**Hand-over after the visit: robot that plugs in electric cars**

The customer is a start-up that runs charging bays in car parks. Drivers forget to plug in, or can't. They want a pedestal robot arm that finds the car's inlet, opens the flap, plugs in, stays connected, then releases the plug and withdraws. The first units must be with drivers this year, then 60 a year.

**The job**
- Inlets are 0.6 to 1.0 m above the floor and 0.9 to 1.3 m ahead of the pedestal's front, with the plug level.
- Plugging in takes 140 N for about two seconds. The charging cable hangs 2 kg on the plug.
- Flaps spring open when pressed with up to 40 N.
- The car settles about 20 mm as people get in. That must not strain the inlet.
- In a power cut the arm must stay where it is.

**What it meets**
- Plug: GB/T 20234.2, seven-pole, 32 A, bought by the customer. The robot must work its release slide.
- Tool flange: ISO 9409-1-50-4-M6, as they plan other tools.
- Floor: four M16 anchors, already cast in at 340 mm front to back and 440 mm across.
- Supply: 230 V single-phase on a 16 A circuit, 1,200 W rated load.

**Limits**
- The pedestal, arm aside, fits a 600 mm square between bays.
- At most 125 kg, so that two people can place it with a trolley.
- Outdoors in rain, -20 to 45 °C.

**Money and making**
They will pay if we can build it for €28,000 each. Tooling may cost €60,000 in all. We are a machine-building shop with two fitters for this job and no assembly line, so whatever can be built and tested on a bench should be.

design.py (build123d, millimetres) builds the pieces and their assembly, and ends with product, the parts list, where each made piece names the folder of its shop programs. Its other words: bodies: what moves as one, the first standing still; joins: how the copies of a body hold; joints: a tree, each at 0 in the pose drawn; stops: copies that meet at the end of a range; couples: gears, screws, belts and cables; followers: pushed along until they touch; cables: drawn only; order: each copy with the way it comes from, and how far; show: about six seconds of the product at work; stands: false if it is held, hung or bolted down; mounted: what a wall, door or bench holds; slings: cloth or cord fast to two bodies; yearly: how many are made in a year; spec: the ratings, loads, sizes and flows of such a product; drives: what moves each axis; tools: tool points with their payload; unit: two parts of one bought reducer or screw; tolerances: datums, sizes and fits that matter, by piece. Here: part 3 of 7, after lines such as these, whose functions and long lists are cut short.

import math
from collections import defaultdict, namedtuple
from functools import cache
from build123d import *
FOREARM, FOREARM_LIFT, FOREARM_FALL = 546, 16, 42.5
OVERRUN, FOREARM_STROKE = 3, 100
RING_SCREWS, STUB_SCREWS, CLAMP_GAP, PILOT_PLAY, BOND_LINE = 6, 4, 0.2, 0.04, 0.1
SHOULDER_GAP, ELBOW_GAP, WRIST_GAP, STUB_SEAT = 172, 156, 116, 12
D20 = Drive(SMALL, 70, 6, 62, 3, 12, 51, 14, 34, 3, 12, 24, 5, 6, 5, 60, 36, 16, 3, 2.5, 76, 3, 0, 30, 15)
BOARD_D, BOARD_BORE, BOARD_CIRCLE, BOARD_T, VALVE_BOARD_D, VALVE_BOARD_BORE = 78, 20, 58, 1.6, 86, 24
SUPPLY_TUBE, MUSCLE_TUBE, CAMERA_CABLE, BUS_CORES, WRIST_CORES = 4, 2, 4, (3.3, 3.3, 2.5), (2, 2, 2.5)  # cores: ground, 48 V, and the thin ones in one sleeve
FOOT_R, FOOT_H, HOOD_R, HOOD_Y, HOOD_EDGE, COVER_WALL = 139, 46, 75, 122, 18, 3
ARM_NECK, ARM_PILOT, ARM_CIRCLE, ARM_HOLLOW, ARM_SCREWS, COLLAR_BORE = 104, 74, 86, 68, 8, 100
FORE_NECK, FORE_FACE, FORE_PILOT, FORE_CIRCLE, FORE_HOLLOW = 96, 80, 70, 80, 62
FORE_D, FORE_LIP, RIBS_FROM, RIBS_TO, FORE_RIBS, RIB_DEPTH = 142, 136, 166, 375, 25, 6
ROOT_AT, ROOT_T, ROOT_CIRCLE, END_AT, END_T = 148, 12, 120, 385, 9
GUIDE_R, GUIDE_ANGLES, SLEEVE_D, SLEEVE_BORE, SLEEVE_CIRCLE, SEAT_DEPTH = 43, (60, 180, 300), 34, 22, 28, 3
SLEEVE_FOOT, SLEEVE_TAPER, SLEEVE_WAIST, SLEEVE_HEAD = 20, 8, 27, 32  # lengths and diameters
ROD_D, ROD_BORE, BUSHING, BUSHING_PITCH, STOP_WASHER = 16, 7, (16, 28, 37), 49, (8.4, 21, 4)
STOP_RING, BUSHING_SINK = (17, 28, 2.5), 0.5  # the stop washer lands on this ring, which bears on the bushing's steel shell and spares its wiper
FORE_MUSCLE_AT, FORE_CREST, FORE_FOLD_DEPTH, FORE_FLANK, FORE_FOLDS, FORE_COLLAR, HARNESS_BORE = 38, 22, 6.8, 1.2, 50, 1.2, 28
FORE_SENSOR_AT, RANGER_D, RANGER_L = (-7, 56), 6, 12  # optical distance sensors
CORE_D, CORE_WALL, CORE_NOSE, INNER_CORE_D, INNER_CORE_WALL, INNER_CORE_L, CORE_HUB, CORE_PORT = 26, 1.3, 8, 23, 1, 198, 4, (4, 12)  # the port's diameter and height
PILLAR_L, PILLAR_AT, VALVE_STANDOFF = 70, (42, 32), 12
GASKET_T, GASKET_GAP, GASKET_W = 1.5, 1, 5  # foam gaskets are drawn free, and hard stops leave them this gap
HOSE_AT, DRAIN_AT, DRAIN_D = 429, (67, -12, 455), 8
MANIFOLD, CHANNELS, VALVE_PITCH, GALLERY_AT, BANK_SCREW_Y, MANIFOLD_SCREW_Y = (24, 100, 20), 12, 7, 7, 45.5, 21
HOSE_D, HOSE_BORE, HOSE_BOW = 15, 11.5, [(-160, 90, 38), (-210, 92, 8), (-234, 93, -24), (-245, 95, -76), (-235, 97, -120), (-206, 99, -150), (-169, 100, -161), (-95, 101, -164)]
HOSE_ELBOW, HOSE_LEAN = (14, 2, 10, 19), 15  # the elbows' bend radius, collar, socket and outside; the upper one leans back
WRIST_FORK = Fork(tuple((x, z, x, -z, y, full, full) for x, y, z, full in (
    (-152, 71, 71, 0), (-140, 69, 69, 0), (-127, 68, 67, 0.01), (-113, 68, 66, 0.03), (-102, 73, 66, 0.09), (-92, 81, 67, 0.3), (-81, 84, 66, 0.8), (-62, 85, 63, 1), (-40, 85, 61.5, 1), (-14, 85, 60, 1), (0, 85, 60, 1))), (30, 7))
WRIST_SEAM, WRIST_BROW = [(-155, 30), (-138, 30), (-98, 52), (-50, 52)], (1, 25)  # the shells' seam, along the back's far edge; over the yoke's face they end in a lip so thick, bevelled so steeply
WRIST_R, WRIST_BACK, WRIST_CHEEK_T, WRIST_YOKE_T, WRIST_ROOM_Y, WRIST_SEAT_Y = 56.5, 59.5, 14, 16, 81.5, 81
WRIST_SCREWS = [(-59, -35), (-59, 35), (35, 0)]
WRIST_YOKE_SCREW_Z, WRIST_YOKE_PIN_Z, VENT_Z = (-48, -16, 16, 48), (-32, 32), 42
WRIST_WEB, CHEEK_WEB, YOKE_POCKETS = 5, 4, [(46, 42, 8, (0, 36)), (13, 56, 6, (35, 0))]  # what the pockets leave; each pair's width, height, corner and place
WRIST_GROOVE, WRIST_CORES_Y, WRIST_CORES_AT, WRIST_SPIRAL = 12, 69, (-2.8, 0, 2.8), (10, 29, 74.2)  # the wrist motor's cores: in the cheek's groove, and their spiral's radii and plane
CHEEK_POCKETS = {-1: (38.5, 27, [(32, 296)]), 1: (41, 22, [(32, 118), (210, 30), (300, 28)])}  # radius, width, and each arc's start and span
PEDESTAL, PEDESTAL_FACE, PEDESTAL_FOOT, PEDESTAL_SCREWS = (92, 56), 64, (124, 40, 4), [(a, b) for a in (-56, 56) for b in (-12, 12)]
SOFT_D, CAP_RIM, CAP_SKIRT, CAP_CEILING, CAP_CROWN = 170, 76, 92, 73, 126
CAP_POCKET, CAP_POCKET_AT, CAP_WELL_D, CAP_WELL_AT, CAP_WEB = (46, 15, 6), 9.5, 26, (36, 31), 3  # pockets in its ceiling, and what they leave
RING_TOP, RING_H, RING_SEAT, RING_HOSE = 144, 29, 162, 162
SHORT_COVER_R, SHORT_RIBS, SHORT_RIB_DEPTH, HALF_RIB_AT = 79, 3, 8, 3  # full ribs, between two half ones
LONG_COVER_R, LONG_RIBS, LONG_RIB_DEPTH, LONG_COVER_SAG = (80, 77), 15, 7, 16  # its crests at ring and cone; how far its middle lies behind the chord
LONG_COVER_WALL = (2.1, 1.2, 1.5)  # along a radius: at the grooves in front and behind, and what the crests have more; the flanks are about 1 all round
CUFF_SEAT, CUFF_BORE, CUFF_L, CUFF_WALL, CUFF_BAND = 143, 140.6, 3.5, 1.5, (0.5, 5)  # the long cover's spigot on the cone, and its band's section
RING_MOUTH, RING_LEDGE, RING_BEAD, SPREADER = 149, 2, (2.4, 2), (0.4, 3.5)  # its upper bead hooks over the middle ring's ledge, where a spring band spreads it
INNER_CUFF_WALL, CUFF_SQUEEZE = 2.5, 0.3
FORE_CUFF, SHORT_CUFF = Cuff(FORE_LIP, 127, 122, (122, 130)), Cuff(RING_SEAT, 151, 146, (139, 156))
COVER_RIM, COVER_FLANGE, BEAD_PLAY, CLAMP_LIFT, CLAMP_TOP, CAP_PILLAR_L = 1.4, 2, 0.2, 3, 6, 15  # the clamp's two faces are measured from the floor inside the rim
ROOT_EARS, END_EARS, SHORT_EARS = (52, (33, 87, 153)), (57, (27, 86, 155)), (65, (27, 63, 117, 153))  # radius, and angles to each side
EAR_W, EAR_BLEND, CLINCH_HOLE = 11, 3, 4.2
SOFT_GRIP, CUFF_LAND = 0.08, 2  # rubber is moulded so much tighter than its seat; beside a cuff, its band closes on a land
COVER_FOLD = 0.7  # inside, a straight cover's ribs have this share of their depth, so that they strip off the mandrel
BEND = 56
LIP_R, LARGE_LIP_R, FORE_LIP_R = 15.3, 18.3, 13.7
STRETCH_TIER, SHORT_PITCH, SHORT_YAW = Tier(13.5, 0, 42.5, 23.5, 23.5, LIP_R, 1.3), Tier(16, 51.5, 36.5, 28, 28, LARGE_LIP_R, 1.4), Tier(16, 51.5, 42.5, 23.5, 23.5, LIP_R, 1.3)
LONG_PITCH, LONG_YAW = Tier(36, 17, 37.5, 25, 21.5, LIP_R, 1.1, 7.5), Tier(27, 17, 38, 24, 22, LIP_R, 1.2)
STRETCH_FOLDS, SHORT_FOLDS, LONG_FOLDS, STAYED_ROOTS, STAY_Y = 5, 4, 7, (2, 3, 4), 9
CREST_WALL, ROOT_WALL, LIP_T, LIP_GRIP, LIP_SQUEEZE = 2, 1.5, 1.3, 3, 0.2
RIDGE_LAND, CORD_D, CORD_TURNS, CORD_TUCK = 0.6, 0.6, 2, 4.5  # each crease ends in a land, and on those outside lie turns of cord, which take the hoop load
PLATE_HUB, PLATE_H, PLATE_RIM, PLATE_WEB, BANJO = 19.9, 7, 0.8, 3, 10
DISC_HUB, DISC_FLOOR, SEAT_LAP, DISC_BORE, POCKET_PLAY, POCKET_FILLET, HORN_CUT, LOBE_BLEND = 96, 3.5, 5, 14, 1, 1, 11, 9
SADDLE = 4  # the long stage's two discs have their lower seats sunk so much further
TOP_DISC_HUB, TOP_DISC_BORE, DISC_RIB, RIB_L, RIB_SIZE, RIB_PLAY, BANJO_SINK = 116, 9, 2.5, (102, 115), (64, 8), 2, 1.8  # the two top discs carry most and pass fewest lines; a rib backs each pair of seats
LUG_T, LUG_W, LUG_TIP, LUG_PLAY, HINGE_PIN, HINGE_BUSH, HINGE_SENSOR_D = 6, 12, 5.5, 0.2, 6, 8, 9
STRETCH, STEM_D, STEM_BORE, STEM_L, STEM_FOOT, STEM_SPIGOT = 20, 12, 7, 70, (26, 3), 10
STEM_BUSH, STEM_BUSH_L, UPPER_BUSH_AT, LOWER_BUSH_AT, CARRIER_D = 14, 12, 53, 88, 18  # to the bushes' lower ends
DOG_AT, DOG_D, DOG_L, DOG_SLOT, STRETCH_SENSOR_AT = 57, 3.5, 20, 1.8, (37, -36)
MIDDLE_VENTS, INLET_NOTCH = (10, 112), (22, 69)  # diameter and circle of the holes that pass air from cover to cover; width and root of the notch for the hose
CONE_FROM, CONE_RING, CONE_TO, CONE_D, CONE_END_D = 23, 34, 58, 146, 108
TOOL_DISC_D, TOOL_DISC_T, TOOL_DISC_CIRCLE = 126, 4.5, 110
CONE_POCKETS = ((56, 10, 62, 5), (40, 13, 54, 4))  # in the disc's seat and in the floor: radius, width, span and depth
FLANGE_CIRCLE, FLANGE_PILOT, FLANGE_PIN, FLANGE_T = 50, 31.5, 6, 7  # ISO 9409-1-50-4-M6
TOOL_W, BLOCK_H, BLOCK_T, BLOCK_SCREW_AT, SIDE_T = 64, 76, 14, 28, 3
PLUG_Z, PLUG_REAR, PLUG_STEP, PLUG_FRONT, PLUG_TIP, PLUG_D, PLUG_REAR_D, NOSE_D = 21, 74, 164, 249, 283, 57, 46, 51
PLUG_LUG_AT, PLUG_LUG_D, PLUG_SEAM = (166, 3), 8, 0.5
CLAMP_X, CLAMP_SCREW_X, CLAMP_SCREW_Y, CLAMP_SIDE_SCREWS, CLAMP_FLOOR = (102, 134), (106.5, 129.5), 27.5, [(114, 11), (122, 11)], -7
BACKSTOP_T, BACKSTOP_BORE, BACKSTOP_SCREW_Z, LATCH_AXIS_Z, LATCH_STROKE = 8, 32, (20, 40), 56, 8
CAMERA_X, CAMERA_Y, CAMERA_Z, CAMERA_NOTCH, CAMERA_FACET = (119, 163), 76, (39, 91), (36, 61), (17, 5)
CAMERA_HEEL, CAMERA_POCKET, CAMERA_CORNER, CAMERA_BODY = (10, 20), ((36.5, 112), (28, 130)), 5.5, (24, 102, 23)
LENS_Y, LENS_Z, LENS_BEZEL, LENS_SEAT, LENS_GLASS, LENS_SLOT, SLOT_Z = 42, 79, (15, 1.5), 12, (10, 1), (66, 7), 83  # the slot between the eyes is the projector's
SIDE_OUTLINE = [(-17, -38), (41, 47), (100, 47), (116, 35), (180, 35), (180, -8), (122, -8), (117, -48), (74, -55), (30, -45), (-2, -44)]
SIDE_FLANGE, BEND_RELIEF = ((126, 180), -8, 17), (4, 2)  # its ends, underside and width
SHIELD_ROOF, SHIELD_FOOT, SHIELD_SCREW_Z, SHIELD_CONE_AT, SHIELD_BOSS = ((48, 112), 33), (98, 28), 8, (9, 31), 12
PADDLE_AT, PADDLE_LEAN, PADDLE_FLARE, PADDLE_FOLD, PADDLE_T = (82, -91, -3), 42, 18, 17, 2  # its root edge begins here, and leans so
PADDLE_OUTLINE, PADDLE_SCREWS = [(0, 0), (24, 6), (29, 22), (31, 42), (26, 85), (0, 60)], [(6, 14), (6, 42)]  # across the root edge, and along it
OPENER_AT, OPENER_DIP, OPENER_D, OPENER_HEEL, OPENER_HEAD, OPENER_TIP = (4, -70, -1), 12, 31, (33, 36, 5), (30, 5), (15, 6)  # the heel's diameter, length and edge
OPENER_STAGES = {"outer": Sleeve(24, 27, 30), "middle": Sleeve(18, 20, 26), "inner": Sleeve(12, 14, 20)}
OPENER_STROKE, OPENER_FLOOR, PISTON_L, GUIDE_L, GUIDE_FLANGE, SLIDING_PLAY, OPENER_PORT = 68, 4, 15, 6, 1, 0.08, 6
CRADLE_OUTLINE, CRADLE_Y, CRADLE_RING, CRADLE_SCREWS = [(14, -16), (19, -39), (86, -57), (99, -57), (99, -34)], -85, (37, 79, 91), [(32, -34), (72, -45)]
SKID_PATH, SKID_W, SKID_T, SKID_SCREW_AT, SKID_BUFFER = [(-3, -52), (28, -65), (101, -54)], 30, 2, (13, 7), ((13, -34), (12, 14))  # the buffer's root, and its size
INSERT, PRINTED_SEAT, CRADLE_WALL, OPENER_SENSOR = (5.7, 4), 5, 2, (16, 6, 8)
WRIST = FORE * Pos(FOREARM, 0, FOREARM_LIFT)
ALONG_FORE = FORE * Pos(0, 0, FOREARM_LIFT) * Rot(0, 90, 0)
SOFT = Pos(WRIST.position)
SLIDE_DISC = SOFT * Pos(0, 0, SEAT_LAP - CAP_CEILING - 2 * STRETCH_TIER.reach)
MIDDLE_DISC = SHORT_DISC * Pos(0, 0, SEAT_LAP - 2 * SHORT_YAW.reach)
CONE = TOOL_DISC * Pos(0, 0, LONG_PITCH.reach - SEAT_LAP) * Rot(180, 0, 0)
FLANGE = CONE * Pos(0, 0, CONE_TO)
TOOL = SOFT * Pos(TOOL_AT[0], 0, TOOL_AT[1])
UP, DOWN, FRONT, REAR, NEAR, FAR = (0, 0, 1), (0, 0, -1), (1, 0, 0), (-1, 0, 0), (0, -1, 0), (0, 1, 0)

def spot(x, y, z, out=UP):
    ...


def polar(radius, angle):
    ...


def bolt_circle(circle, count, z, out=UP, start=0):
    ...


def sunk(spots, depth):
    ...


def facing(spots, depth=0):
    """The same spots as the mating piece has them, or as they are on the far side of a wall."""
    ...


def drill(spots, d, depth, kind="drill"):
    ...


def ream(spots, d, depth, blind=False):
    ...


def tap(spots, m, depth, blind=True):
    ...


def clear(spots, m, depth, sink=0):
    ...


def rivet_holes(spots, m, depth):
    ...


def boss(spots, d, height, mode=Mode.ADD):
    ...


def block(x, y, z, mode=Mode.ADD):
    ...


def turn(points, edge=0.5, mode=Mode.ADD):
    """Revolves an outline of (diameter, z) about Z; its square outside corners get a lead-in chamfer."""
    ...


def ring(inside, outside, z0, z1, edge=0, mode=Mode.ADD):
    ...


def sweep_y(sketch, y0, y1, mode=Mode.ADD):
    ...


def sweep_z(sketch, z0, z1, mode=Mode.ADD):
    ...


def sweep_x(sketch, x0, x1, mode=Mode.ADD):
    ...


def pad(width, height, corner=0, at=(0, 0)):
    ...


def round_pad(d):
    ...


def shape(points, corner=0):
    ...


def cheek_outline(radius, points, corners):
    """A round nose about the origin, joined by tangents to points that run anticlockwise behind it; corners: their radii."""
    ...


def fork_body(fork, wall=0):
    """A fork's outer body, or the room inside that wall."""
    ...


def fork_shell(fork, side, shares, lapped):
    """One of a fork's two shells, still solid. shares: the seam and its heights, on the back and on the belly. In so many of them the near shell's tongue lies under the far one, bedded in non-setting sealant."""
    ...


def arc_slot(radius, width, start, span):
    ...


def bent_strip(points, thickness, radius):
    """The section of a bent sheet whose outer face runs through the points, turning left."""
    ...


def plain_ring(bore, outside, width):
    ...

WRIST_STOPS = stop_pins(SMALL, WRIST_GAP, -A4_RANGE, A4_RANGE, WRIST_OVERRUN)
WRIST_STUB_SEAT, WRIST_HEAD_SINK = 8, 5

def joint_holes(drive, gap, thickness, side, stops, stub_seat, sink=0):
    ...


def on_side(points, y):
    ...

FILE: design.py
# Forearm; Z runs along it from the elbow's axis, X down

ROOT_FACE, END_FACE = ROOT_AT + ROOT_T, END_AT + END_T
BUSHING_AT = END_AT - BUSHING_SINK - BUSHING[2] - BUSHING_PITCH
STOP_RING_AT = BUSHING_AT - STOP_RING[2]
ROD_FROM = STOP_RING_AT - FOREARM_STROKE
SLEEVE_ROOT = ROOT_FACE - SEAT_DEPTH
SLEEVE_ROWS = [(SLEEVE_D, SLEEVE_ROOT + SLEEVE_FOOT), (SLEEVE_WAIST, SLEEVE_ROOT + SLEEVE_FOOT + SLEEVE_TAPER), (SLEEVE_WAIST, STOP_RING_AT - 3 - SLEEVE_TAPER), (SLEEVE_HEAD, STOP_RING_AT - 3), (SLEEVE_HEAD, END_AT)]
GUIDES = [Rot(0, 0, a) * Pos(GUIDE_R, 0, 0) for a in GUIDE_ANGLES]
FORE_MUSCLES = [Rot(0, 0, a + 60) * Pos(FORE_MUSCLE_AT, 0, 0) for a in GUIDE_ANGLES]
PILLARS = [(x * PILLAR_AT[0], y * PILLAR_AT[1]) for x in (-1, 1) for y in (-1, 1)]
YOKE_AT = END_FACE + PILLAR_L
HOSE_OUTLET, HOSE_SEAT = Plane((0, 74, HOSE_AT), x_dir=FRONT, z_dir=FAR).location * Rot(0, 0, HOSE_LEAN), 5
DRAIN = spot(*DRAIN_AT, FRONT)


def sleeve_screws(z):
    return bolt_circle(SLEEVE_CIRCLE, 3, z, DOWN, 60)


def ear_holes(ears, z, out=UP):
    return [spot(*polar(ears[0], side * angle), z, out) for angle in ears[1] for side in (-1, 1)]


def valve_board_screws(z):
    return bolt_circle(BOARD_CIRCLE, 3, z, start=90)


@cache
def make_forearm_cone():
    with BuildPart() as cone:
        turn([(FORE_HOLLOW, FORE_FACE - 2.5), (FORE_PILOT - PILOT_PLAY, FORE_FACE - 2.5), (FORE_PILOT - PILOT_PLAY, FORE_FACE), (FORE_NECK + 2, FORE_FACE), (FORE_NECK + 3, 90), (103, 99), (110, 109), (136, 141), (FORE_D - 1, 148),
              (FORE_D, 152), (FORE_D, RIBS_FROM), (FORE_LIP, RIBS_FROM), (FORE_LIP, ROOT_AT), (110, ROOT_AT), (110, 118), (95, 99), (91, 91), (91, FORE_FACE + 7), (FORE_HOLLOW, FORE_FACE + 7)], 0.8)
        clear(bolt_circle(FORE_CIRCLE, ARM_SCREWS, FORE_FACE + 7, start=22.5), 5, 7)
        tap(bolt_circle(ROOT_CIRCLE, 6, ROOT_AT, start=30), 5, 11)
    return cone.part


@cache
def make_root_plate():
    rim = ROOT_FACE + COVER_RIM
    with BuildPart() as plate:
        turn([(HARNESS_BORE, ROOT_AT), (FORE_LIP - PILOT_PLAY, ROOT_AT), (FORE_LIP - PILOT_PLAY, rim), (FORE_CUFF.rim, rim), (FORE_CUFF.rim, ROOT_FACE), (HARNESS_BORE, ROOT_FACE)], 0.3)
        clear(bolt_circle(ROOT_CIRCLE, 6, rim, start=30), 5, ROOT_T + COVER_RIM, 5.5 + COVER_RIM)
        tap(ear_holes(ROOT_EARS, ROOT_FACE), 3, 8)
        for guide in GUIDES:
            drill([guide * Pos(0, 0, ROOT_FACE)], SLEEVE_D + 0.2, SEAT_DEPTH)
            drill([guide * Pos(0, 0, ROOT_FACE)], 16, ROOT_T)
            clear([guide * s for s in sleeve_screws(ROOT_AT)], 4, ROOT_T - SEAT_DEPTH, 4)
        clear([m * spot(0, 0, ROOT_AT, DOWN) for m in FORE_MUSCLES], 6, ROOT_T, 2)
    return plate.part


@cache
def make_guide_sleeve():
    """Full size only at its tapped foot; it is turned down to save weight."""
    with BuildPart() as sleeve:
        turn([(SLEEVE_BORE, SLEEVE_ROOT), (SLEEVE_D, SLEEVE_ROOT), *SLEEVE_ROWS, (BUSHING[1] + BOND_LINE / 2, END_AT), (BUSHING[1] + BOND_LINE / 2, STOP_RING_AT), (SLEEVE_BORE, STOP_RING_AT)])
        tap(sleeve_screws(SLEEVE_ROOT), 4, 9)
    return sleeve.part


@cache
def make_guide_rod():
    with BuildPart() as rod:
        turn([(ROD_BORE, ROD_FROM), (ROD_D, ROD_FROM), (ROD_D, END_AT + SEAT_DEPTH), (ROD_BORE, END_AT + SEAT_DEPTH)])
        tap([spot(0, 0, ROD_FROM, DOWN), spot(0, 0, END_AT + SEAT_DEPTH)], 8, 16, False)
    return rod.part


@cache
def make_muscle_core():
    """Stands inside a long muscle and, with the inner core, keeps it from buckling. The folds ride onto it over a tapered nose, and the air reaches them through its port."""
    foot, nose, bore = ROOT_FACE + PLATE_WEB, END_AT - PLATE_H - 1, CORE_D - 2 * CORE_WALL
    with BuildPart() as core:
        turn([(bore, foot), (CORE_D, foot), (CORE_D, nose - CORE_NOSE), (bore + 1, nose), (bore, nose)], 0)
        drill([spot(CORE_D / 2, 0, foot + CORE_PORT[1], FRONT)], CORE_PORT[0], CORE_WALL + 0.5)
    return core.part


@cache
def make_inner_core():
    """Travels with the muscle's far end, and is still 97 deep in the other core at full stroke."""
    with BuildPart() as core:
        ring(INNER_CORE_D - 2 * INNER_CORE_WALL, INNER_CORE_D, END_AT - PLATE_H - INNER_CORE_L, END_AT - PLATE_H)
    return core.part


@cache
def make_end_plate():
    with BuildPart() as plate:
        turn([(HARNESS_BORE, END_AT), (FORE_CUFF.rim, END_AT), (FORE_CUFF.rim, END_AT - COVER_RIM), (FORE_LIP, END_AT - COVER_RIM), (FORE_LIP, RIBS_TO), (FORE_D, RIBS_TO), (FORE_D, END_FACE),
              (HARNESS_BORE, END_FACE)], 0.3)
        clear(ear_holes(END_EARS, END_FACE), 3, END_T)
        for guide in GUIDES:
            drill([guide * spot(0, 0, END_AT, DOWN)], ROD_D + 0.2, SEAT_DEPTH)
            clear([guide * Pos(0, 0, END_FACE)], 8, END_T - SEAT_DEPTH)
        clear([m * Pos(0, 0, END_FACE) for m in FORE_MUSCLES], 6, END_T)
        drill([spot(*FORE_SENSOR_AT, END_FACE)], RANGER_D, END_T)
        tap([spot(x, y, END_FACE) for x, y in PILLARS], 6, END_T, False)
        tap(valve_board_screws(END_FACE), 3, END_T, False)
    return plate.part


def folds(count):
    """Along a pleated wall: how far (0 to 1), and which of the two kinds of crease, 0 or 1."""
    return [(k / (2 * count), k % 2) for k in range(2 * count + 1)]


Muscle = namedtuple("Muscle", "creases crest depth flank lip")  # creases: their places from the upper seat down, crests and roots in turn


def pleats(muscle):
    """The wall's outside and inside, as places and radii. The flanks have their thickness where the folds lie closest."""
    creases, crest, depth, flank, _ = muscle
    step = min(((creases[1] * Pos(x, 0, 0)).position - (creases[0] * Pos(x, 0, 0)).position).length for x in (-crest, crest))
    slope = (step - RIDGE_LAND - flank) / (depth - CREST_WALL)
    crest_land, root_land = (RIDGE_LAND + 2 * (flank - slope * wall) for wall in (CREST_WALL, ROOT_WALL))
    faces = ((crest, crest_land), (crest - depth, RIDGE_LAND)), ((crest - CREST_WALL, RIDGE_LAND), (crest - depth - ROOT_WALL, root_land))
    return [[(at * Pos(0, 0, side * face[k % 2][1] / 2), face[k % 2][0]) for k, at in enumerate(creases) for side in (1, -1)][1:-1] for face in faces]


def straight_creases(length, count, end=LIP_T):
    return [Pos(0, 0, -end - (length - 2 * end) * t) for t, _ in folds(count)]


def straight_muscle(muscle):
    """It begins and ends at a crest, on a flat lip that turns inward. Z is 0 on its upper seat."""
    outside, inside = ([(2 * r, at.position.Z) for at, r in rows] for rows in pleats(muscle))
    end, lip, crest, bore = muscle.creases[0].position.Z + muscle.creases[-1].position.Z, 2 * muscle.lip, outside[0][0], inside[0][0]
    with BuildPart() as part:
        turn([(lip, 0), (crest, 0), *outside, (crest, end), (lip, end), (lip, end + LIP_T), (bore, end + LIP_T), *inside[::-1], (bore, -LIP_T), (lip, -LIP_T)], 0)
    return part.part


def muscle_cord(muscle, side=1):
    """One cord, hitched round each root and led over the crest to the next on the side named. Its tails lie tucked between the muscle and its two seats. It is drawn square"""
    roots, seat, over, tuck = muscle.creases[1::2], muscle.crest - muscle.depth, muscle.crest + BOND_LINE, muscle.crest - CORD_TUCK
    half = 0.4 * CORD_D
    top, foot = Pos(0, 0, -half), muscle.creases[-1] * Pos(0, 0, muscle.creases[0].position.Z + half)

    def corners(at, *steps):
        return [(p.X, p.Z) for p in ((at * Pos(side * radius, 0, way * half)).position for radius, way in steps)]

    def tail(at, way):
        return corners(at, (over, -way), (tuck, -way), (tuck, way), (over + CORD_D, way))

    crossing = (tail(top, 1) + [p for at in roots for p in corners(at, (over + CORD_D, 1), (over + CORD_D, -1))] + tail(foot, -1)[::-1]
                + [p for at in roots[::-1] for p in corners(at, (over, -1), (seat + CORD_D, -1), (seat + CORD_D, 1), (over, 1))])
    with BuildPart() as hoop:
        ring(2 * seat, 2 * (seat + CORD_TURNS * CORD_D), -CORD_D / 2, CORD_D / 2)
    with BuildPart() as cord:
        sweep_y(shape(crossing), CORD_D / 2, 1.5 * CORD_D)
        with Locations(*roots):
            add(hoop.part)
    return cord.part


@cache
def muscle_plate(lip, hubs=((PLATE_HUB, PLATE_WEB, PLATE_H),)):
    """Buttoned into a muscle's end. Z is 0 on the seat, where its spigot lands as the lip is squeezed; pressure squeezes it further."""
    land, spigot, rim, top = LIP_T - LIP_SQUEEZE, 2 * lip + SOFT_GRIP, 2 * (lip + LIP_GRIP), hubs[-1][2]
    with BuildPart() as plate:
        turn([(0, 0), (spigot, 0), (spigot, land), (rim, land), (rim, land + PLATE_RIM), *((d, z) for d, *ends in hubs for z in ends), (0, top)], 0.3)
        tap([spot(0, 0, 0, DOWN)], 6, top + 2)
    return plate.part


def make_forearm_muscle_plate():
    """Its hub has a step for each of the two cores."""
    return muscle_plate(FORE_LIP_R, ((CORE_D - 2 * CORE_WALL - BOND_LINE, PLATE_WEB, PLATE_H), (INNER_CORE_D - 2 * INNER_CORE_WALL - BOND_LINE, PLATE_H, PLATE_H + CORE_HUB)))


FORE_MUSCLE = Muscle(straight_creases(END_AT - ROOT_FACE, FORE_FOLDS, LIP_T + FORE_COLLAR), FORE_CREST, FORE_FOLD_DEPTH, FORE_FLANK, FORE_LIP_R)


@cache
def make_forearm_muscle():
    return straight_muscle(FORE_MUSCLE)


def ribbed_cover(cuff, crest_d, depth, count, land, z0, z1, z2, z3):
    """A straight bellows, ribbed from z1 to z2, whose flanges lie on rims at z0 and z3. With a land it has half a rib at each end, so far from the cuff; without, each cuff takes a groove's place."""
    root = crest_d - 2 * depth
    ribs = [(root if odd == bool(land) else crest_d, z1 + (z2 - z1) * t) for t, odd in folds(count + bool(land)) if land or 0 < t < 1]
    lining, bore, outside = [(root - 4.4 + COVER_FOLD * (d - root), z) for d, z in ribs[::-1]], cuff.seat - 2 * INNER_CUFF_WALL, cuff.seat + SOFT_GRIP

    def end(z, ribs_at, way):
        bead, tip, back = cuff.rim - 2 * BEAD_PLAY, z - way * (COVER_RIM - BEAD_PLAY), z + way * COVER_FLANGE
        return [(bore, ribs_at - way * (land + 0.5)), (bore, back), (cuff.bead, back), (cuff.bead, tip), (bead, tip), (bead, z), (outside, z), (outside, ribs_at - way * land)]

    turn([*end(z0, z1, 1), *ribs, *end(z3, z2, -1)[::-1], *lining], 0)


@cache
def cover_clamp(cuff, ears, hole=CLINCH_HOLE):
    """Z is 0 on the floor inside the rim. Its ears reach in between the muscles."""
    inside, outside = (d / 2 for d in cuff.clamp)
    with BuildSketch() as opening:
        Circle(inside)
        for angle in (side * a for a in ears[1] for side in (-1, 1)):
            add(Rot(0, 0, angle) * pad(3 * EAR_W, EAR_W, EAR_W, (ears[0] + EAR_W, 0)), mode=Mode.SUBTRACT)
        fillet([v for v in opening.vertices() if math.isclose(math.hypot(v.X, v.Y), inside, abs_tol=0.01)], EAR_BLEND)
    with BuildPart() as clamp:
        sweep_z(round_pad(2 * outside) - opening.sketch, CLAMP_LIFT, CLAMP_TOP)
        drill(ear_holes(ears, CLAMP_TOP), hole, CLAMP_TOP - CLAMP_LIFT)
    return clamp.part


@cache
def make_forearm_cover():
    with BuildPart() as cover:
        ribbed_cover(FORE_CUFF, FORE_D, RIB_DEPTH, FORE_RIBS, 0, ROOT_FACE + COVER_RIM, RIBS_FROM, RIBS_TO, END_AT - COVER_RIM)
    return cover.part


def flat_gasket(outline):
    """Z is 0 on the face that it is stuck to."""
    with BuildPart() as gasket:
        sweep_z(outline, 0, GASKET_T)
    return gasket.part


@cache
def make_hose_elbow():
    """M16 x 1.5 swivel gland."""
    bend, collar, socket_l, outside = HOSE_ELBOW
    mouth = spot(bend + socket_l, 0, collar + bend, FRONT)
    with BuildPart() as elbow:
        turn([(HOSE_BORE, -8), (16, -8), (16, 0), (outside + 2, 0), (outside + 2, collar), (HOSE_BORE, collar)], 0.3)
        revolve(Plane.XY.offset(collar) * (round_pad(outside - 2) - round_pad(HOSE_BORE)), Axis((bend, 0, collar), FAR), 90)
        boss(sunk([mouth], socket_l), outside, socket_l)
        drill([mouth], HOSE_D, socket_l)
    return elbow.part


GALLERY_Z, OUTLET_Z = -7, -15
VALVE_Y = [VALVE_PITCH * (k - (CHANNELS - 1) / 2) for k in range(CHANNELS)]


@cache
def make_manifold():
    """Z is 0 on the yoke. Each outlet has a valve from the pressure gallery and one to the return gallery."""
    thick, long, high = MANIFOLD
    with BuildPart() as manifold:
        sweep_z(pad(thick, long, 2), -high, 0)
        tap([spot(0, y, 0) for y in (-MANIFOLD_SCREW_Y, MANIFOLD_SCREW_Y)], 4, 7)
        for side in (-1, 1):
            for end in (-1, 1):
                mouth = spot(side * GALLERY_AT, end * long / 2, GALLERY_Z, (0, end, 0))
                drill([mouth], 4.2, long / 2, "pilot")
                tap([mouth], 5, 6, False)
            drill([spot(side * thick / 2, y, GALLERY_Z, (side, 0, 0)) for y in VALVE_Y], 1.6, thick / 2 - GALLERY_AT)
            drill([spot(side * thick / 2, y, OUTLET_Z, (side, 0, 0)) for y in VALVE_Y], 1.6, thick / 2)
        drill([spot(0, y, -high, DOWN) for y in VALVE_Y], 2.5, 7, "pilot")
        tap([spot(0, y, -high, DOWN) for y in VALVE_Y], 3, 4, False)
        tap([spot(thick / 2, y, OUTLET_Z, FRONT) for y in (-BANK_SCREW_Y, BANK_SCREW_Y)], 3, thick, False)
    return manifold.part


@cache
def make_valve_bank():
    """X is 0 on the manifold."""
    with BuildPart() as bank:
        block((0, 4), (-MANIFOLD[1] / 2, MANIFOLD[1] / 2), (-MANIFOLD[2], -1))
        for y in VALVE_Y:
            block((4, 14), (y - 3.3, y + 3.3), (-30, -1))
        block((9, 15), (-41, 41), (-33, -28))
        clear([spot(4, y, OUTLET_Z, FRONT) for y in (-BANK_SCREW_Y, BANK_SCREW_Y)], 3, 4)
    return bank.part


@cache
def make_valve_board():
    with BuildPart() as board:
        ring(VALVE_BOARD_BORE, VALVE_BOARD_D, 0, BOARD_T)
        drill(valve_board_screws(BOARD_T), 3.2, BOARD_T)
    return board.part


# Wrist fork

WRIST_REAR = YOKE_AT - FOREARM
WRIST_YOKE_MID = WRIST_REAR + WRIST_YOKE_T / 2


def wrist_outline(inset=0, rear=WRIST_REAR):
    face, half = WRIST_REAR + WRIST_YOKE_T, WRIST_BACK - inset
    return cheek_outline(WRIST_R - inset, [(face, half), (rear, half), (rear, -half), (face, -half)], (0, 1, 1, 0))


@cache
def make_wrist_yoke():
    face = WRIST_REAR + WRIST_YOKE_T
    with BuildPart() as yoke:
        sweep_x(pad(WRIST_GAP, 2 * WRIST_BACK, 1), WRIST_REAR, face)
        for *size, (y, z) in YOKE_POCKETS:
            for side in (-1, 1):
                sweep_x(pad(*size, (side * y, side * z)), WRIST_REAR, face - WRIST_WEB, Mode.SUBTRACT)
        clear([spot(face, y, z, FRONT) for z, y in PILLARS], 6, WRIST_YOKE_T, 6.5)
        clear([spot(face, y, 0, FRONT) for y in (-MANIFOLD_SCREW_Y, MANIFOLD_SCREW_Y)], 4, WRIST_YOKE_T, 6)
        tap([spot(face, 0, VENT_Z, FRONT)], 8, WRIST_WEB, False)
        for y in (-WRIST_GAP / 2, WRIST_GAP / 2):
            tap(on_side([(WRIST_YOKE_MID, z) for z in WRIST_YOKE_SCREW_Z], y), 5, 12)
            ream(on_side([(WRIST_YOKE_MID, z) for z in WRIST_YOKE_PIN_Z], y), 4, 9, True)
    return yoke.part


@cache
def wrist_cheek(side):
    inner, outer = side * WRIST_GAP / 2, side * (WRIST_GAP / 2 + WRIST_CHEEK_T)
    with BuildPart() as cheek:
        sweep_y(wrist_outline(), inner, outer)
        joint_holes(D20, WRIST_GAP, WRIST_CHEEK_T, side, WRIST_STOPS, WRIST_STUB_SEAT, WRIST_HEAD_SINK)
        radius, width, arcs = CHEEK_POCKETS[side]
        for arc in arcs:
            sweep_y(arc_slot(radius, width, *arc), outer, inner + side * CHEEK_WEB, Mode.SUBTRACT)
        if side > 0:  # the wrist motor's cable
            sweep_y(pad(-WRIST_REAR, WRIST_GROOVE, 0, (WRIST_REAR / 2, 0)), outer, inner + WRIST_STUB_SEAT, Mode.SUBTRACT)
        clear(on_side([(WRIST_YOKE_MID, z) for z in WRIST_YOKE_SCREW_Z], outer), 5, WRIST_CHEEK_T, WRIST_HEAD_SINK)
        ream(on_side([(WRIST_YOKE_MID, z) for z in WRIST_YOKE_PIN_Z], outer), 4, WRIST_CHEEK_T)
        tap(on_side(WRIST_SCREWS, outer), 3, WRIST_CHEEK_T, False)
    return cheek.part


@cache
def wrist_room():
    """Inside the wrist's shells: the neck, behind a flange for its gasket; the fork; and over each cheek a recess inside that one's gasket."""
    start, ledge, neck_end = END_FACE - FOREARM, WRIST_GAP / 2 + WRIST_CHEEK_T + GASKET_GAP, WRIST_REAR - 0.5
    face, lip, (back, up) = WRIST_REAR + WRIST_YOKE_T, WRIST_BACK + GASKET_GAP + WRIST_BROW[0], polar(20, WRIST_BROW[1])
    mouth = [(face, lip), (face - back, lip + up), (100, lip + up)]
    with BuildPart() as room:
        add(fork_body(WRIST_FORK, COVER_WALL))
        block((start + GASKET_GAP + 2, neck_end), (-100, 100), (-100, 100), Mode.INTERSECT)
        boss([spot(start, 0, 0, FRONT)], FORE_D - 2 * GASKET_W, GASKET_GAP + 3)
        sweep_y(wrist_outline(-GASKET_GAP, neck_end - 1), -ledge, ledge)
        sweep_y(wrist_outline(GASKET_W - 1, neck_end - 1), -ledge - 2, ledge + 2)
        sweep_y(wrist_outline(GASKET_W - 1, WRIST_YOKE_MID), -WRIST_ROOM_Y, WRIST_ROOM_Y)
        sweep_y(shape(mouth + [(x, -z) for x, z in mouth[::-1]]), -WRIST_GAP / 2, WRIST_GAP / 2)  # its bevels clear the soft cap at both stops
    return room.part


@cache
def wrist_shell(side):
    """The near one drains at its lowest point. The far one carries the hose's upper elbow, and lifts off for the valves and their board."""
    cheek, skin, from_forearm = WRIST_GAP / 2 + WRIST_CHEEK_T, WRIST_FORK.rows[-1][4], WRIST.inverse() * ALONG_FORE
    screws, middle = on_side(WRIST_SCREWS, side * skin), [(x, 0) for x, _ in (WRIST_SEAM[0], WRIST_SEAM[-1])]
    with BuildPart() as shell:
        add(fork_shell(WRIST_FORK, side, ((WRIST_SEAM, (10, 200)), (middle, (-200, 10))), 2))
        add(wrist_room(), mode=Mode.SUBTRACT)
        boss(sunk(screws, skin - cheek), 11, WRIST_ROOM_Y - cheek)
        clear(screws, 3, skin - cheek, skin - WRIST_SEAT_Y)
        if side < 0:
            boss(sunk([from_forearm * DRAIN], 5), DRAIN_D + 5, 5)
            drill([from_forearm * DRAIN], DRAIN_D, 7)
        else:
            outlet = [from_forearm * HOSE_OUTLET]
            boss(sunk(outlet, 2 * HOSE_SEAT), 27, 2 * HOSE_SEAT)
            boss(sunk(outlet, 3 * HOSE_SEAT), 23, 2 * HOSE_SEAT, Mode.SUBTRACT)
            clear(outlet, 16, HOSE_SEAT)
    return shell.part


def make_cheek_gasket():
    return flat_gasket(wrist_outline() - wrist_outline(GASKET_W - 1, WRIST_REAR - GASKET_W))


@cache
def make_lead_grip():
    """Fills the rear end of the far cheek's groove, and holds the wrist's three cores there."""
    with BuildPart() as grip:
        block((WRIST_REAR, WRIST_REAR + 10), (WRIST_GAP / 2 + WRIST_STUB_SEAT, WRIST_GAP / 2 + WRIST_CHEEK_T), (-WRIST_GROOVE / 2, WRIST_GROOVE / 2))
        for d, z in zip(WRIST_CORES, WRIST_CORES_AT):
            drill([spot(WRIST_REAR, WRIST_CORES_Y, z, REAR)], d, 10)
    return grip.part


# Soft section. A disc has two seats for the muscles above it, at X, and their hinge lugs at Y; below, both are turned a quarter.

DISC_BOTTOM = -SEAT_LAP - DISC_FLOOR
DISC_T = DISC_FLOOR - DISC_BOTTOM + 2 * DISC_RIB
BANJO_STUDS = {"Banjo": DISC_FLOOR + PLATE_H - 0.5, "Long banjo": END_T + PLATE_H - 1}
STEMS = [(x, 0) for x in (-SHORT_PITCH.lever, SHORT_PITCH.lever)]
STEM_TOP = SOFT.position.Z - SLIDE_DISC.position.Z - DISC_FLOOR - STEM_L  # below the wrist's axis, drawn back
RING_BOTTOM = RING_TOP + RING_H
CAP_FLOOR = CAP_CEILING + CAP_PILLAR_L - CLAMP_LIFT  # the cap's clamp stands on pillars, as if on a floor here
MIDDLE_AT = SOFT.position.Z - MIDDLE_DISC.position.Z
HOSE_INLET = Plane((0, SOFT_D / 2, -RING_HOSE), x_dir=REAR, z_dir=FAR).location
QUARTER, OVER = Rot(0, 0, 90), Rot(180, 0, 0)


def seats(tier, z):
    return [Rot(0, 0, a) * Pos(tier.lever, 0, z) for a in (180, 0)]


def lobed(tier, radius, hub):
    with BuildSketch() as outline:
        Circle(hub / 2)
        with PolarLocations(tier.lever, 2):
            Circle(radius)
        fillet([v for v in outline.vertices() if abs(v.Y) > 1], LOBE_BLEND)
    return outline.sketch


def hinge_lugs(tier, upper, root, saddle=0):
    at = tier.lug_at if upper else tier.lug_at + LUG_T + LUG_PLAY
    pin, way = (tier.reach - SEAT_LAP, 1) if upper else (saddle - tier.reach, -1)
    for angle in (90, 270) if upper else (0, 180):
        sweep_z(Rot(0, 0, angle) * pad(LUG_T, LUG_W, 1.5, (at + LUG_T / 2, 0)), root, pin + way * LUG_TIP)
        ream([Rot(0, 0, angle) * spot(at + LUG_T, 0, pin, FRONT)], HINGE_BUSH if upper else HINGE_PIN, LUG_T)


def sink_pockets(spots, tier, corner=0, play=POCKET_PLAY, mouth=0):
    """Room for a tier's two muscles, from their seats outward. mouth: where the pocket's walls end blunt, from the disc's middle."""
    depth = 2 * (SEAT_LAP + DISC_FLOOR)
    for outline in [round_pad(2 * (tier.crest + play))] + [pad(2 * tier.crest, 3 * tier.crest, 0, (mouth - tier.lever + tier.crest, 0))] * bool(mouth):
        with BuildPart() as cutter:
            sweep_z(outline, 0, depth)
            if corner:
                fillet(cutter.edges().group_by(Axis.Z)[0], corner)
        for at in spots:
            add(at * cutter.part, mode=Mode.SUBTRACT)


def spine_disc(above, below, base=None, hub=DISC_HUB, bore=DISC_BORE, saddle=0):
    """base: a plate in place of the upper seats' lobes and of the ribs, over which the lower seats stand as closed cups."""
    bottom, top, roof = base or lobed(above, above.lobe, hub), QUARTER * lobed(below, below.crest + 3 if base else below.lobe, hub), saddle + DISC_FLOOR
    rib, corner, mouth = (0, 0, 0) if base else (DISC_RIB, POCKET_FILLET, hub / 2 - HORN_CUT)
    sweep_z(bottom, DISC_BOTTOM, -SEAT_LAP)
    sweep_z(top if base else round_pad(hub), -SEAT_LAP, saddle)
    sweep_z(top, saddle, roof)
    if rib:
        sweep_z(bottom & pad(RIB_L[0], *RIB_SIZE), DISC_BOTTOM - rib, DISC_BOTTOM)
        sweep_z(top & QUARTER * pad(RIB_L[1], *RIB_SIZE), roof, roof + rib)
        sink_pockets(seats(above, roof), above, play=RIB_PLAY)
        sink_pockets([QUARTER * s for s in facing(seats(below, DISC_BOTTOM))], below, play=RIB_PLAY)
    sink_pockets(seats(above, -SEAT_LAP), above, corner, mouth=mouth)
    sink_pockets([QUARTER * s for s in facing(seats(below, saddle))], below, corner, mouth=mouth)
    drill([spot(0, 0, roof + rib)], bore, DISC_T + saddle - 2 * (DISC_RIB - rib))
    clear(facing(seats(above, DISC_BOTTOM - rib)), 6, DISC_FLOOR + rib, BANJO_SINK * bool(rib))
    hinge_lugs(below, False, DISC_BOTTOM, saddle)
    if above.lug_at:
        hinge_lugs(above, True, roof)
        clear([QUARTER * s for s in seats(below, roof + rib)], 6, DISC_FLOOR + rib, rib)


@cache
def make_slide_disc():
    with BuildPart() as disc:
        spine_disc(STRETCH_TIER, SHORT_PITCH, hub=TOP_DISC_HUB, bore=TOP_DISC_BORE)
        boss([QUARTER * s for s in seats(SHORT_PITCH, DISC_FLOOR)], STEM_FOOT[0] + 1, DISC_RIB, Mode.SUBTRACT)
        ream([QUARTER * s for s in seats(SHORT_PITCH, DISC_FLOOR)], STEM_SPIGOT, DISC_FLOOR)
        drill([spot(*STRETCH_SENSOR_AT, DISC_FLOOR)], RANGER_D, 3)
    return disc.part


@cache
def make_short_disc():
    with BuildPart() as disc:
        spine_disc(SHORT_PITCH, SHORT_YAW, hub=TOP_DISC_HUB, bore=TOP_DISC_BORE)
    return disc.part

@cache
def make_middle_disc():
    (vent, circle), (notch, root) = MIDDLE_VENTS, INLET_NOTCH
    with BuildPart() as disc:
        spine_disc(SHORT_YAW, LONG_PITCH, round_pad(RING_SEAT - BOND_LINE))
        ring(SHORT_CUFF.rim, RING_SEAT - BOND_LINE, -SEAT_LAP, COVER_RIM - SEAT_LAP)
        sweep_z(pad(2 * notch, notch, LOBE_BLEND, (root + notch, 0)), DISC_BOTTOM, 0, Mode.SUBTRACT)
        drill(bolt_circle(circle, 4, -SEAT_LAP, start=45), vent, DISC_FLOOR)
        clear(ear_holes(SHORT_EARS, -SEAT_LAP), 3, DISC_FLOOR)
    return disc.part


@cache
def make_upper_disc():
    with BuildPart() as disc:
        spine_disc(LONG_PITCH, LONG_YAW, saddle=SADDLE)
    return disc.part


@cache
def make_lower_disc():
    with BuildPart() as disc:
        spine_disc(LONG_YAW, LONG_PITCH, saddle=SADDLE)
    return disc.part


def tool_disc_screws(z, out=UP):
    return bolt_circle(TOOL_DISC_CIRCLE, 4, z, out, 45)


@cache
def make_tool_disc():
    with BuildPart() as disc:
        ring(0, TOOL_DISC_D - PILOT_PLAY, -SEAT_LAP - TOOL_DISC_T, -SEAT_LAP)
        drill([spot(0, 0, -SEAT_LAP)], DISC_BORE, TOOL_DISC_T)
        clear(seats(LONG_PITCH, -SEAT_LAP), 6, TOOL_DISC_T)
        tap(tool_disc_screws(-SEAT_LAP), 4, TOOL_DISC_T, False)
        hinge_lugs(LONG_PITCH, True, -SEAT_LAP)
    return disc.part


@cache
def make_stretch_stem():
    """Z is 0 under its foot. A long screw through it holds the stem, and the muscle under it."""
    shank, spigot, (foot, foot_t) = STEM_D - PILOT_PLAY, STEM_SPIGOT - PILOT_PLAY / 2, STEM_FOOT
    with BuildPart() as stem:
        turn([(STEM_BORE, 0.2 - DISC_FLOOR), (spigot, 0.2 - DISC_FLOOR), (spigot, 0), (foot, 0), (foot, foot_t), (shank, foot_t), (shank, STEM_L), (STEM_BORE, STEM_L)], 0.3)
        sweep_x(pad(4, STRETCH + DOG_D, 2, (0, STEM_L + STEM_TOP - DOG_AT + STRETCH / 2)), STEM_D / 2 - DOG_SLOT, STEM_D, Mode.SUBTRACT)  # for the dog screw
    return stem.part


@cache
def make_bush_carrier():
    """Sets a stem's lower bush well apart from its upper one. Z is 0 at the wrist's axis."""
    with BuildPart() as carrier:
        turn([(STEM_BUSH, -PEDESTAL_FACE - 0.5), (CARRIER_D + 0.03, -PEDESTAL_FACE - 0.5), (CARRIER_D + 0.03, -CAP_CEILING), (CARRIER_D + 4, -CAP_CEILING), (CARRIER_D + 4, -LOWER_BUSH_AT), (STEM_BUSH, -LOWER_BUSH_AT)])
    return carrier.part


@cache
def make_soft_cap():
    """Z is 0 at the wrist's axis."""
    thick = CAP_CEILING - PEDESTAL_FACE
    with BuildPart() as cap:
        turn([(0, -PEDESTAL_FACE), (CAP_CROWN, -PEDESTAL_FACE), (CAP_CROWN + 12, -PEDESTAL_FACE - 3.5), (SOFT_D - 18, -CAP_RIM + 5), (SOFT_D - 4, -CAP_RIM + 1), (SOFT_D, -CAP_RIM - 1), (SOFT_D, -CAP_SKIRT),
              (RING_SEAT, -CAP_SKIRT), (RING_SEAT, -CAP_FLOOR - COVER_RIM), (SHORT_CUFF.rim, -CAP_FLOOR - COVER_RIM), (SHORT_CUFF.rim, -CAP_RIM - 1), (RING_SEAT - 20, -CAP_CEILING), (0, -CAP_CEILING)], 0.4)
        for outline in [*(pad(*CAP_POCKET, (0, y * CAP_POCKET_AT)) for y in (-1, 1)), *(Pos(x * CAP_WELL_AT[0], y * CAP_WELL_AT[1]) * round_pad(CAP_WELL_D) for x in (-1, 1) for y in (-1, 1))]:
            sweep_z(outline, -CAP_CEILING, -PEDESTAL_FACE - CAP_WEB, Mode.SUBTRACT)
        tap(ear_holes(SHORT_EARS, -CAP_CEILING, DOWN), 3, 4.8)
        clear([QUARTER * s for s in seats(STRETCH_TIER, -PEDESTAL_FACE)], 6, thick, thick - DISC_FLOOR)
        tap([spot(x, y, -PEDESTAL_FACE) for x, y in PEDESTAL_SCREWS], 5, thick, False)
        ream([spot(x, y, -PEDESTAL_FACE) for x, y in STEMS], CARRIER_D, thick)
    return cap.part


@cache
def make_middle_ring():
    step, ledge = DISC_BOTTOM - MIDDLE_AT, RING_LEDGE - RING_BOTTOM
    with BuildPart() as middle:
        turn([(RING_SEAT, -RING_TOP), (SOFT_D, -RING_TOP), (SOFT_D, -RING_BOTTOM), (RING_MOUTH, -RING_BOTTOM), (RING_MOUTH, ledge), (RING_SEAT - 6, ledge), (RING_SEAT - 6, step), (RING_SEAT, step)], 0.5)
        tap([HOSE_INLET], 16, 9, False)
    return middle.part


def tier_muscle(tier, creases):
    return Muscle(creases, tier.crest, tier.depth, tier.flank, tier.lip)


def along_bend(radius, angle):
    """A section's place on a bend toward X that starts downward from the origin."""
    return Pos(radius, 0, 0) * Rot(0, -angle, 0) * Pos(-radius, 0, 0)


def round_loft(rows, mode=Mode.ADD):
    """rows: places and radii."""
    loft([at * round_pad(2 * r) for at, r in rows], ruled=True, mode=mode)


def blunted(rows):
    """A lining's ridges get a narrow land, which the mandrel's grooves can fill."""
    ridges = [False, *(before[1] > here[1] < after[1] for before, here, after in zip(rows, rows[1:], rows[2:])), False]
    return [(at * Pos(0, 0, z), r) for (at, r), ridge in zip(rows, ridges) for z in ((RIDGE_LAND / 2, -RIDGE_LAND / 2) if ridge else (0,))]


def pitch_places(side, t):
    """Between the lips of a long tier's inner (1) or outer (-1) muscle, from its upper seat."""
    return Pos(0, 0, -LIP_T) * along_bend((LONG_PITCH.reach - LIP_T) / math.tan(math.radians(BEND / 4)) - side * LONG_PITCH.lever, BEND / 2 * t)


PITCH_PAIR = {"Outer pitch muscle": -1, "Inner pitch muscle": 1}
MUSCLES = {"Forearm muscle": FORE_MUSCLE,
           **{piece: tier_muscle(tier, straight_creases(2 * tier.reach, count)) for piece, tier, count in (
               ("Stretch muscle", STRETCH_TIER, STRETCH_FOLDS), ("Short pitch muscle", SHORT_PITCH, SHORT_FOLDS), ("Short muscle", SHORT_YAW, SHORT_FOLDS), ("Yaw muscle", LONG_YAW, LONG_FOLDS))},
           **{piece: tier_muscle(LONG_PITCH, [pitch_places(side, t) for t, _ in folds(LONG_FOLDS)]) for piece, side in PITCH_PAIR.items()}}


@cache
def cord_of(piece):
    return muscle_cord(MUSCLES[piece], -1 if piece in ("Forearm muscle", "Outer pitch muscle") else 1)


@cache
def make_pitch_lacing():
    """The cord of a pitch tier's two muscles. At the middle roots it crosses from one to the other and back, so that the short, shut one keeps the long one from bowing out. Z is 0 on their upper seats."""
    roots, hoop = MUSCLES["Inner pitch muscle"].creases[1::2], LONG_PITCH.crest - LONG_PITCH.depth + CORD_D
    half = LONG_PITCH.lever - math.sqrt(hoop ** 2 - STAY_Y ** 2)
    cords = [Pos(side * LONG_PITCH.lever, 0, 0) * cord_of(piece) for piece, side in PITCH_PAIR.items()]
    with BuildPart() as lacing:
        add(cords)
        with Locations(*(Pos(LONG_PITCH.lever, y, 0) * roots[k] * Pos(-LONG_PITCH.lever, 0, 0) for k in STAYED_ROOTS for y in (-STAY_Y, STAY_Y))):
            Box(2 * half, CORD_D, 0.8 * CORD_D)
    return lacing.part


def cord_metres(muscle):
    return len(muscle.creases) // 2 * (CORD_TURNS * math.tau * (muscle.crest - muscle.depth + CORD_D) + 3 * muscle.depth) / 1000


def pitch_muscle(muscle, crest_wall=CREST_WALL):
    """Moulded bent as it works, not straight"""
    (outside, inside), first, last, bore = pleats(muscle), muscle.creases[0], muscle.creases[-1], muscle.crest - crest_wall
    with BuildPart() as part:
        round_loft([(Pos(), muscle.crest), *outside, (last * Pos(0, 0, -LIP_T), muscle.crest)])
        round_loft([(first, bore), *((at, min(r, bore)) for at, r in inside), (last, bore)], Mode.SUBTRACT)
        boss([first * Pos(0, 0, -0.1), last * Pos(0, 0, 0.1) * OVER], 2 * muscle.lip, 2 * LIP_T, Mode.SUBTRACT)
    return part.part


@cache
def make_short_cover():
    with BuildPart() as cover:
        ribbed_cover(SHORT_CUFF, 2 * SHORT_COVER_R, SHORT_RIB_DEPTH, SHORT_RIBS, HALF_RIB_AT, COVER_RIM - MIDDLE_AT - SEAT_LAP, HALF_RIB_AT - RING_TOP, -CAP_SKIRT - HALF_RIB_AT, -CAP_FLOOR - COVER_RIM)
    return cover.part


BAND_BORE = CUFF_SEAT + 2 * (CUFF_WALL - CUFF_SQUEEZE)
LONG_COVER = SOFT * Pos(0, 0, -RING_BOTTOM)
LONG_COVER_END = LONG_COVER.inverse() * CONE * Pos(0, 0, CONE_FROM - CUFF_L) * OVER


def long_cover_folds(front=0, behind=0, fill=0):
    """Crests and grooves in turn, so far under the skin. They narrow toward the cone from behind only, which leaves the discs room on the inside of the bend."""
    rows, (first, last) = [], LONG_COVER_R
    for t, crest in folds(LONG_RIBS)[1:-1]:
        taper, (x, z) = (first - last) * t * t, polar(4 * t * (1 - t) * LONG_COVER_SAG, 180 + BEND / 2)
        at = Pos(LONG_COVER_END.position * t) * Pos(x, 0, z) * Rot(0, -BEND * t, 0) * Pos(taper - (front - behind) / 2, 0, 0)
        rows.append((at, first - taper - LONG_RIB_DEPTH * (1 - crest) - fill * crest - (front + behind) / 2))
    return rows


@cache
def make_long_cover():
    """Z is 0 under the middle ring. Moulded bent as it works, not straight"""
    neck, cuff, (bead, bead_t) = (RING_MOUTH + SOFT_GRIP) / 2, (CUFF_SEAT - SOFT_GRIP) / 2, RING_BEAD
    with BuildPart() as cover:
        round_loft([(Pos(), neck), *long_cover_folds(), (LONG_COVER_END, cuff + CUFF_WALL), (LONG_COVER_END * Pos(0, 0, -CUFF_L), cuff + CUFF_WALL)])
        boss([Pos()], 2 * neck, RING_LEDGE)
        boss([Pos(0, 0, RING_LEDGE)], 2 * (neck + bead), bead_t)
        round_loft(blunted([(Pos(0, 0, RING_LEDGE + bead_t + 1), neck - CUFF_WALL), (Pos(0, 0, -RIDGE_LAND), neck - CUFF_WALL), *long_cover_folds(*LONG_COVER_WALL),
                            (LONG_COVER_END * Pos(0, 0, RIDGE_LAND), cuff), (LONG_COVER_END * Pos(0, 0, -CUFF_L - 1), cuff)]), Mode.SUBTRACT)
    return cover.part


def make_spreader_band():
    outside = RING_MOUTH - 2 * (CUFF_WALL - CUFF_SQUEEZE)
    return plain_ring(outside - 2 * SPREADER[0], outside, SPREADER[1])


def make_cuff_band():
    return plain_ring(BAND_BORE, BAND_BORE + 2 * CUFF_BAND[0], CUFF_BAND[1])


@cache
def make_hinge_sensor():
    """Z is 0 on the lug; the magnet turns in its recess."""
    with BuildPart() as sensor:
        turn([(7, 0), (HINGE_SENSOR_D, 0), (HINGE_SENSOR_D, 3.5), (0, 3.5), (0, 2), (7, 2)], 0.3)
    return sensor.part


# Tool

SIDE_Y, CLAMP_SPLIT = TOOL_W / 2, 0.4
PLATE_Y = -SIDE_Y - SIDE_T
BLOCK_AT = TOOL.inverse() * FLANGE
BLOCK_SIDE_SCREWS = [((p := (BLOCK_AT * Pos(x, 0, BLOCK_T / 2)).position).X, p.Z) for x in (-BLOCK_SCREW_AT, 0, BLOCK_SCREW_AT)]
BACKSTOP_SCREWS = [(PLUG_REAR - BACKSTOP_T / 2, z) for z in BACKSTOP_SCREW_Z]
OPENER = Pos(OPENER_AT) * Rot(0, 90 + OPENER_DIP, 0)  # Z runs along it from its heel, X down
STAGE_FROM = OPENER_FLOOR + 0.5
OPENER_L = STAGE_FROM + PISTON_L + OPENER_STROKE + GUIDE_L
OPENER_END = OPENER_L + len(OPENER_STAGES) * GUIDE_FLANGE
OPENER_INLET = spot(-OPENER_PORT, 0, 0, DOWN)
OPENER_SENSOR_AT = OPENER * Pos(0, OPENER_D / 2 + 0.5 + OPENER_SENSOR[1] / 2, CRADLE_RING[2])
PADDLE = Pos(PADDLE_AT) * Rot(0, 90 - PADDLE_LEAN, 0)  # X runs across its root edge, Z along it
PADDLE_PATH = [(PADDLE_FOLD + 20, -20 * math.tan(math.radians(PADDLE_FLARE))), (PADDLE_FOLD, 0), (0, 0)]
PADDLE_SEATS = [PADDLE * spot(x, 0, z, NEAR) for x, z in PADDLE_SCREWS]
SKID_Y, SKID_RISE = CRADLE_Y + SKID_W / 2, (Vector(SKID_PATH[2]) - Vector(SKID_PATH[1])).get_angle(Vector(1, 0))
SKID_FOLDS = [*SKID_PATH, (SKID_PATH[-1][0], CRADLE_OUTLINE[-1][1] - 4)]
SKID_SCREWS = [Pos(SKID_PATH[2][0], SKID_Y, SKID_PATH[2][1]) * Rot(0, -SKID_RISE, 0) * spot(-SKID_SCREW_AT[0], side * SKID_SCREW_AT[1], 0, DOWN) for side in (-1, 1)]
SKID_BUFFER_AT = spot(SKID_BUFFER[0][0], SKID_Y, SKID_BUFFER[0][1], (-0.4, 0, -0.9))
CONE_SIDE_SCREW = spot(SHIELD_CONE_AT[0], CONE_D / 2, SHIELD_CONE_AT[1], FAR)
SHIELD_SCREW = (BACKSTOP_SCREWS[0][0], SHIELD_SCREW_Z)
SHIELD_SEATS = [TOOL.inverse() * CONE * CONE_SIDE_SCREW, *on_side([SHIELD_SCREW], PLATE_Y)]
CLAMP_SCREWS = [(x, y) for x in CLAMP_SCREW_X for y in (-CLAMP_SCREW_Y, CLAMP_SCREW_Y)]
CAMERA_MID = sum(CAMERA_X) / 2
CAMERA_FEET = [(CAMERA_X[0] + 10, y) for y in (-16, 16)]
CAMERA_LID_SCREWS, CAMERA_SEAL_Y = [(CAMERA_MID + x, y) for x in (-7, 7) for y in (-72, 72)], 68.5  # outside the gasket, the lid lands on the box
CAMERA_LID_T, CAMERA_FLOOR = 2, CAMERA_NOTCH[1] + 3
STRAP_SCREWS = [spot(CAMERA_X[0], y, 70, REAR) for y in (-6, 6)]
TOOL_CABLE_HOLE, SENSOR_LEAD_HOLE = spot(CAMERA_X[0], 24, 74, REAR), spot(CAMERA_MID, -58, CAMERA_FLOOR)
CAMERA_WALL = 3
CAMERA_AT = CAMERA_X[1] - CAMERA_WALL - 2.5 - CAMERA_BODY[0] / 2
EYES = [spot(CAMERA_X[1], y, LENS_Z, FRONT) for y in (-LENS_Y, LENS_Y)]
CAMERA_SCREWS = [spot(CAMERA_AT, y, CAMERA_FLOOR, DOWN) for y in (-22.5, 22.5)]


def flange_pattern(z, out):
    return bolt_circle(FLANGE_CIRCLE, 4, z, out, 45)


@cache
def make_tool_cone():
    """Z runs from the last hinge to the flange, ISO 9409-1-50-4-M6."""
    seat, floor, spigot = LONG_PITCH.reach + TOOL_DISC_T, CONE_TO - FLANGE_T, CONE_FROM - CUFF_L
    with BuildPart() as cone:
        turn([(CUFF_BORE, spigot), (CUFF_SEAT, spigot), (CUFF_SEAT, CONE_FROM), (BAND_BORE, CONE_FROM), (BAND_BORE, CONE_FROM + CUFF_LAND), (CONE_D, CONE_FROM + CUFF_LAND), (CONE_D, CONE_RING),
              (CONE_END_D, CONE_TO), (FLANGE_PILOT, CONE_TO), (FLANGE_PILOT, floor), (94, floor), (98, floor - 2), (98, seat),
              (TOOL_DISC_D, seat), (TOOL_DISC_D, LONG_PITCH.reach), (CUFF_BORE - 6, CONE_FROM + 5), (CUFF_BORE, CONE_FROM)], 0.4)
        for (radius, width, span, depth), z in zip(CONE_POCKETS, (seat, floor)):
            for angle in range(0, 360, 90):
                sweep_z(arc_slot(radius, width, angle - span / 2, span), z, z + depth, Mode.SUBTRACT)
        tap(flange_pattern(CONE_TO, UP), 6, FLANGE_T, False)
        ream([spot(FLANGE_CIRCLE / 2, 0, CONE_TO)], FLANGE_PIN, FLANGE_T)
        clear(tool_disc_screws(CONE_TO), 4, CONE_TO - seat, CONE_TO - seat - 7)
        tap([CONE_SIDE_SCREW], 4, 9, False)
    return cone.part


@cache
def make_tool_block():
    with BuildPart() as head:
        sweep_z(pad(BLOCK_H, TOOL_W, 2), 0, BLOCK_T)
        boss([spot(0, 0, 0, DOWN)], FLANGE_PILOT - PILOT_PLAY, 4)
        drill([spot(0, 0, BLOCK_T)], 22, BLOCK_T + 4)
        clear(flange_pattern(BLOCK_T, UP), 6, BLOCK_T, 6.5)
        ream([spot(FLANGE_CIRCLE / 2, 0, BLOCK_T)], FLANGE_PIN, BLOCK_T)
        for y in (-SIDE_Y, SIDE_Y):
            tap(on_side([(x, BLOCK_T / 2) for x in (-BLOCK_SCREW_AT, 0, BLOCK_SCREW_AT)], y), 4, 8.5)
    return head.part


def side_fold(side):
    """A side plate's inner face and its flange's underside, as (y, z)."""
    _, low, width = SIDE_FLANGE
    return [(side * SIDE_Y, 50), (side * SIDE_Y, low), (side * (SIDE_Y + width), low)][::side]


@cache
def side_plate(side):
    """Beside the plug its lower edge is folded outward. The near one also carries the opener and the shield."""
    ((rear, front), low, _), outer = SIDE_FLANGE, side * (SIDE_Y + SIDE_T)
    fold = low + 2 * SIDE_T
    with BuildPart() as plate:
        sweep_y(shape(SIDE_OUTLINE, 3), side * SIDE_Y, outer)
        block((rear - BEND_RELIEF[0], front), (0, outer), (low - 10, fold), Mode.SUBTRACT)
        sweep_y(pad(BEND_RELIEF[0], 4 * BEND_RELIEF[1], BEND_RELIEF[1], (rear - BEND_RELIEF[0] / 2, fold)), 0, outer, Mode.SUBTRACT)
        sweep_x(bent_strip(side_fold(side), SIDE_T, SIDE_T) & pad(200, 20, 0, (0, fold - 10)), rear, front)
        clear(on_side(BLOCK_SIDE_SCREWS + BACKSTOP_SCREWS + CLAMP_SIDE_SCREWS, outer), 4, SIDE_T)
        clear(on_side([PLUG_LUG_AT], outer), 3, SIDE_T)
        if side < 0:
            clear(on_side([SHIELD_SCREW], outer), 4, SIDE_T)
            rivet_holes(on_side(CRADLE_SCREWS, outer), 4, SIDE_T)
    return plate.part
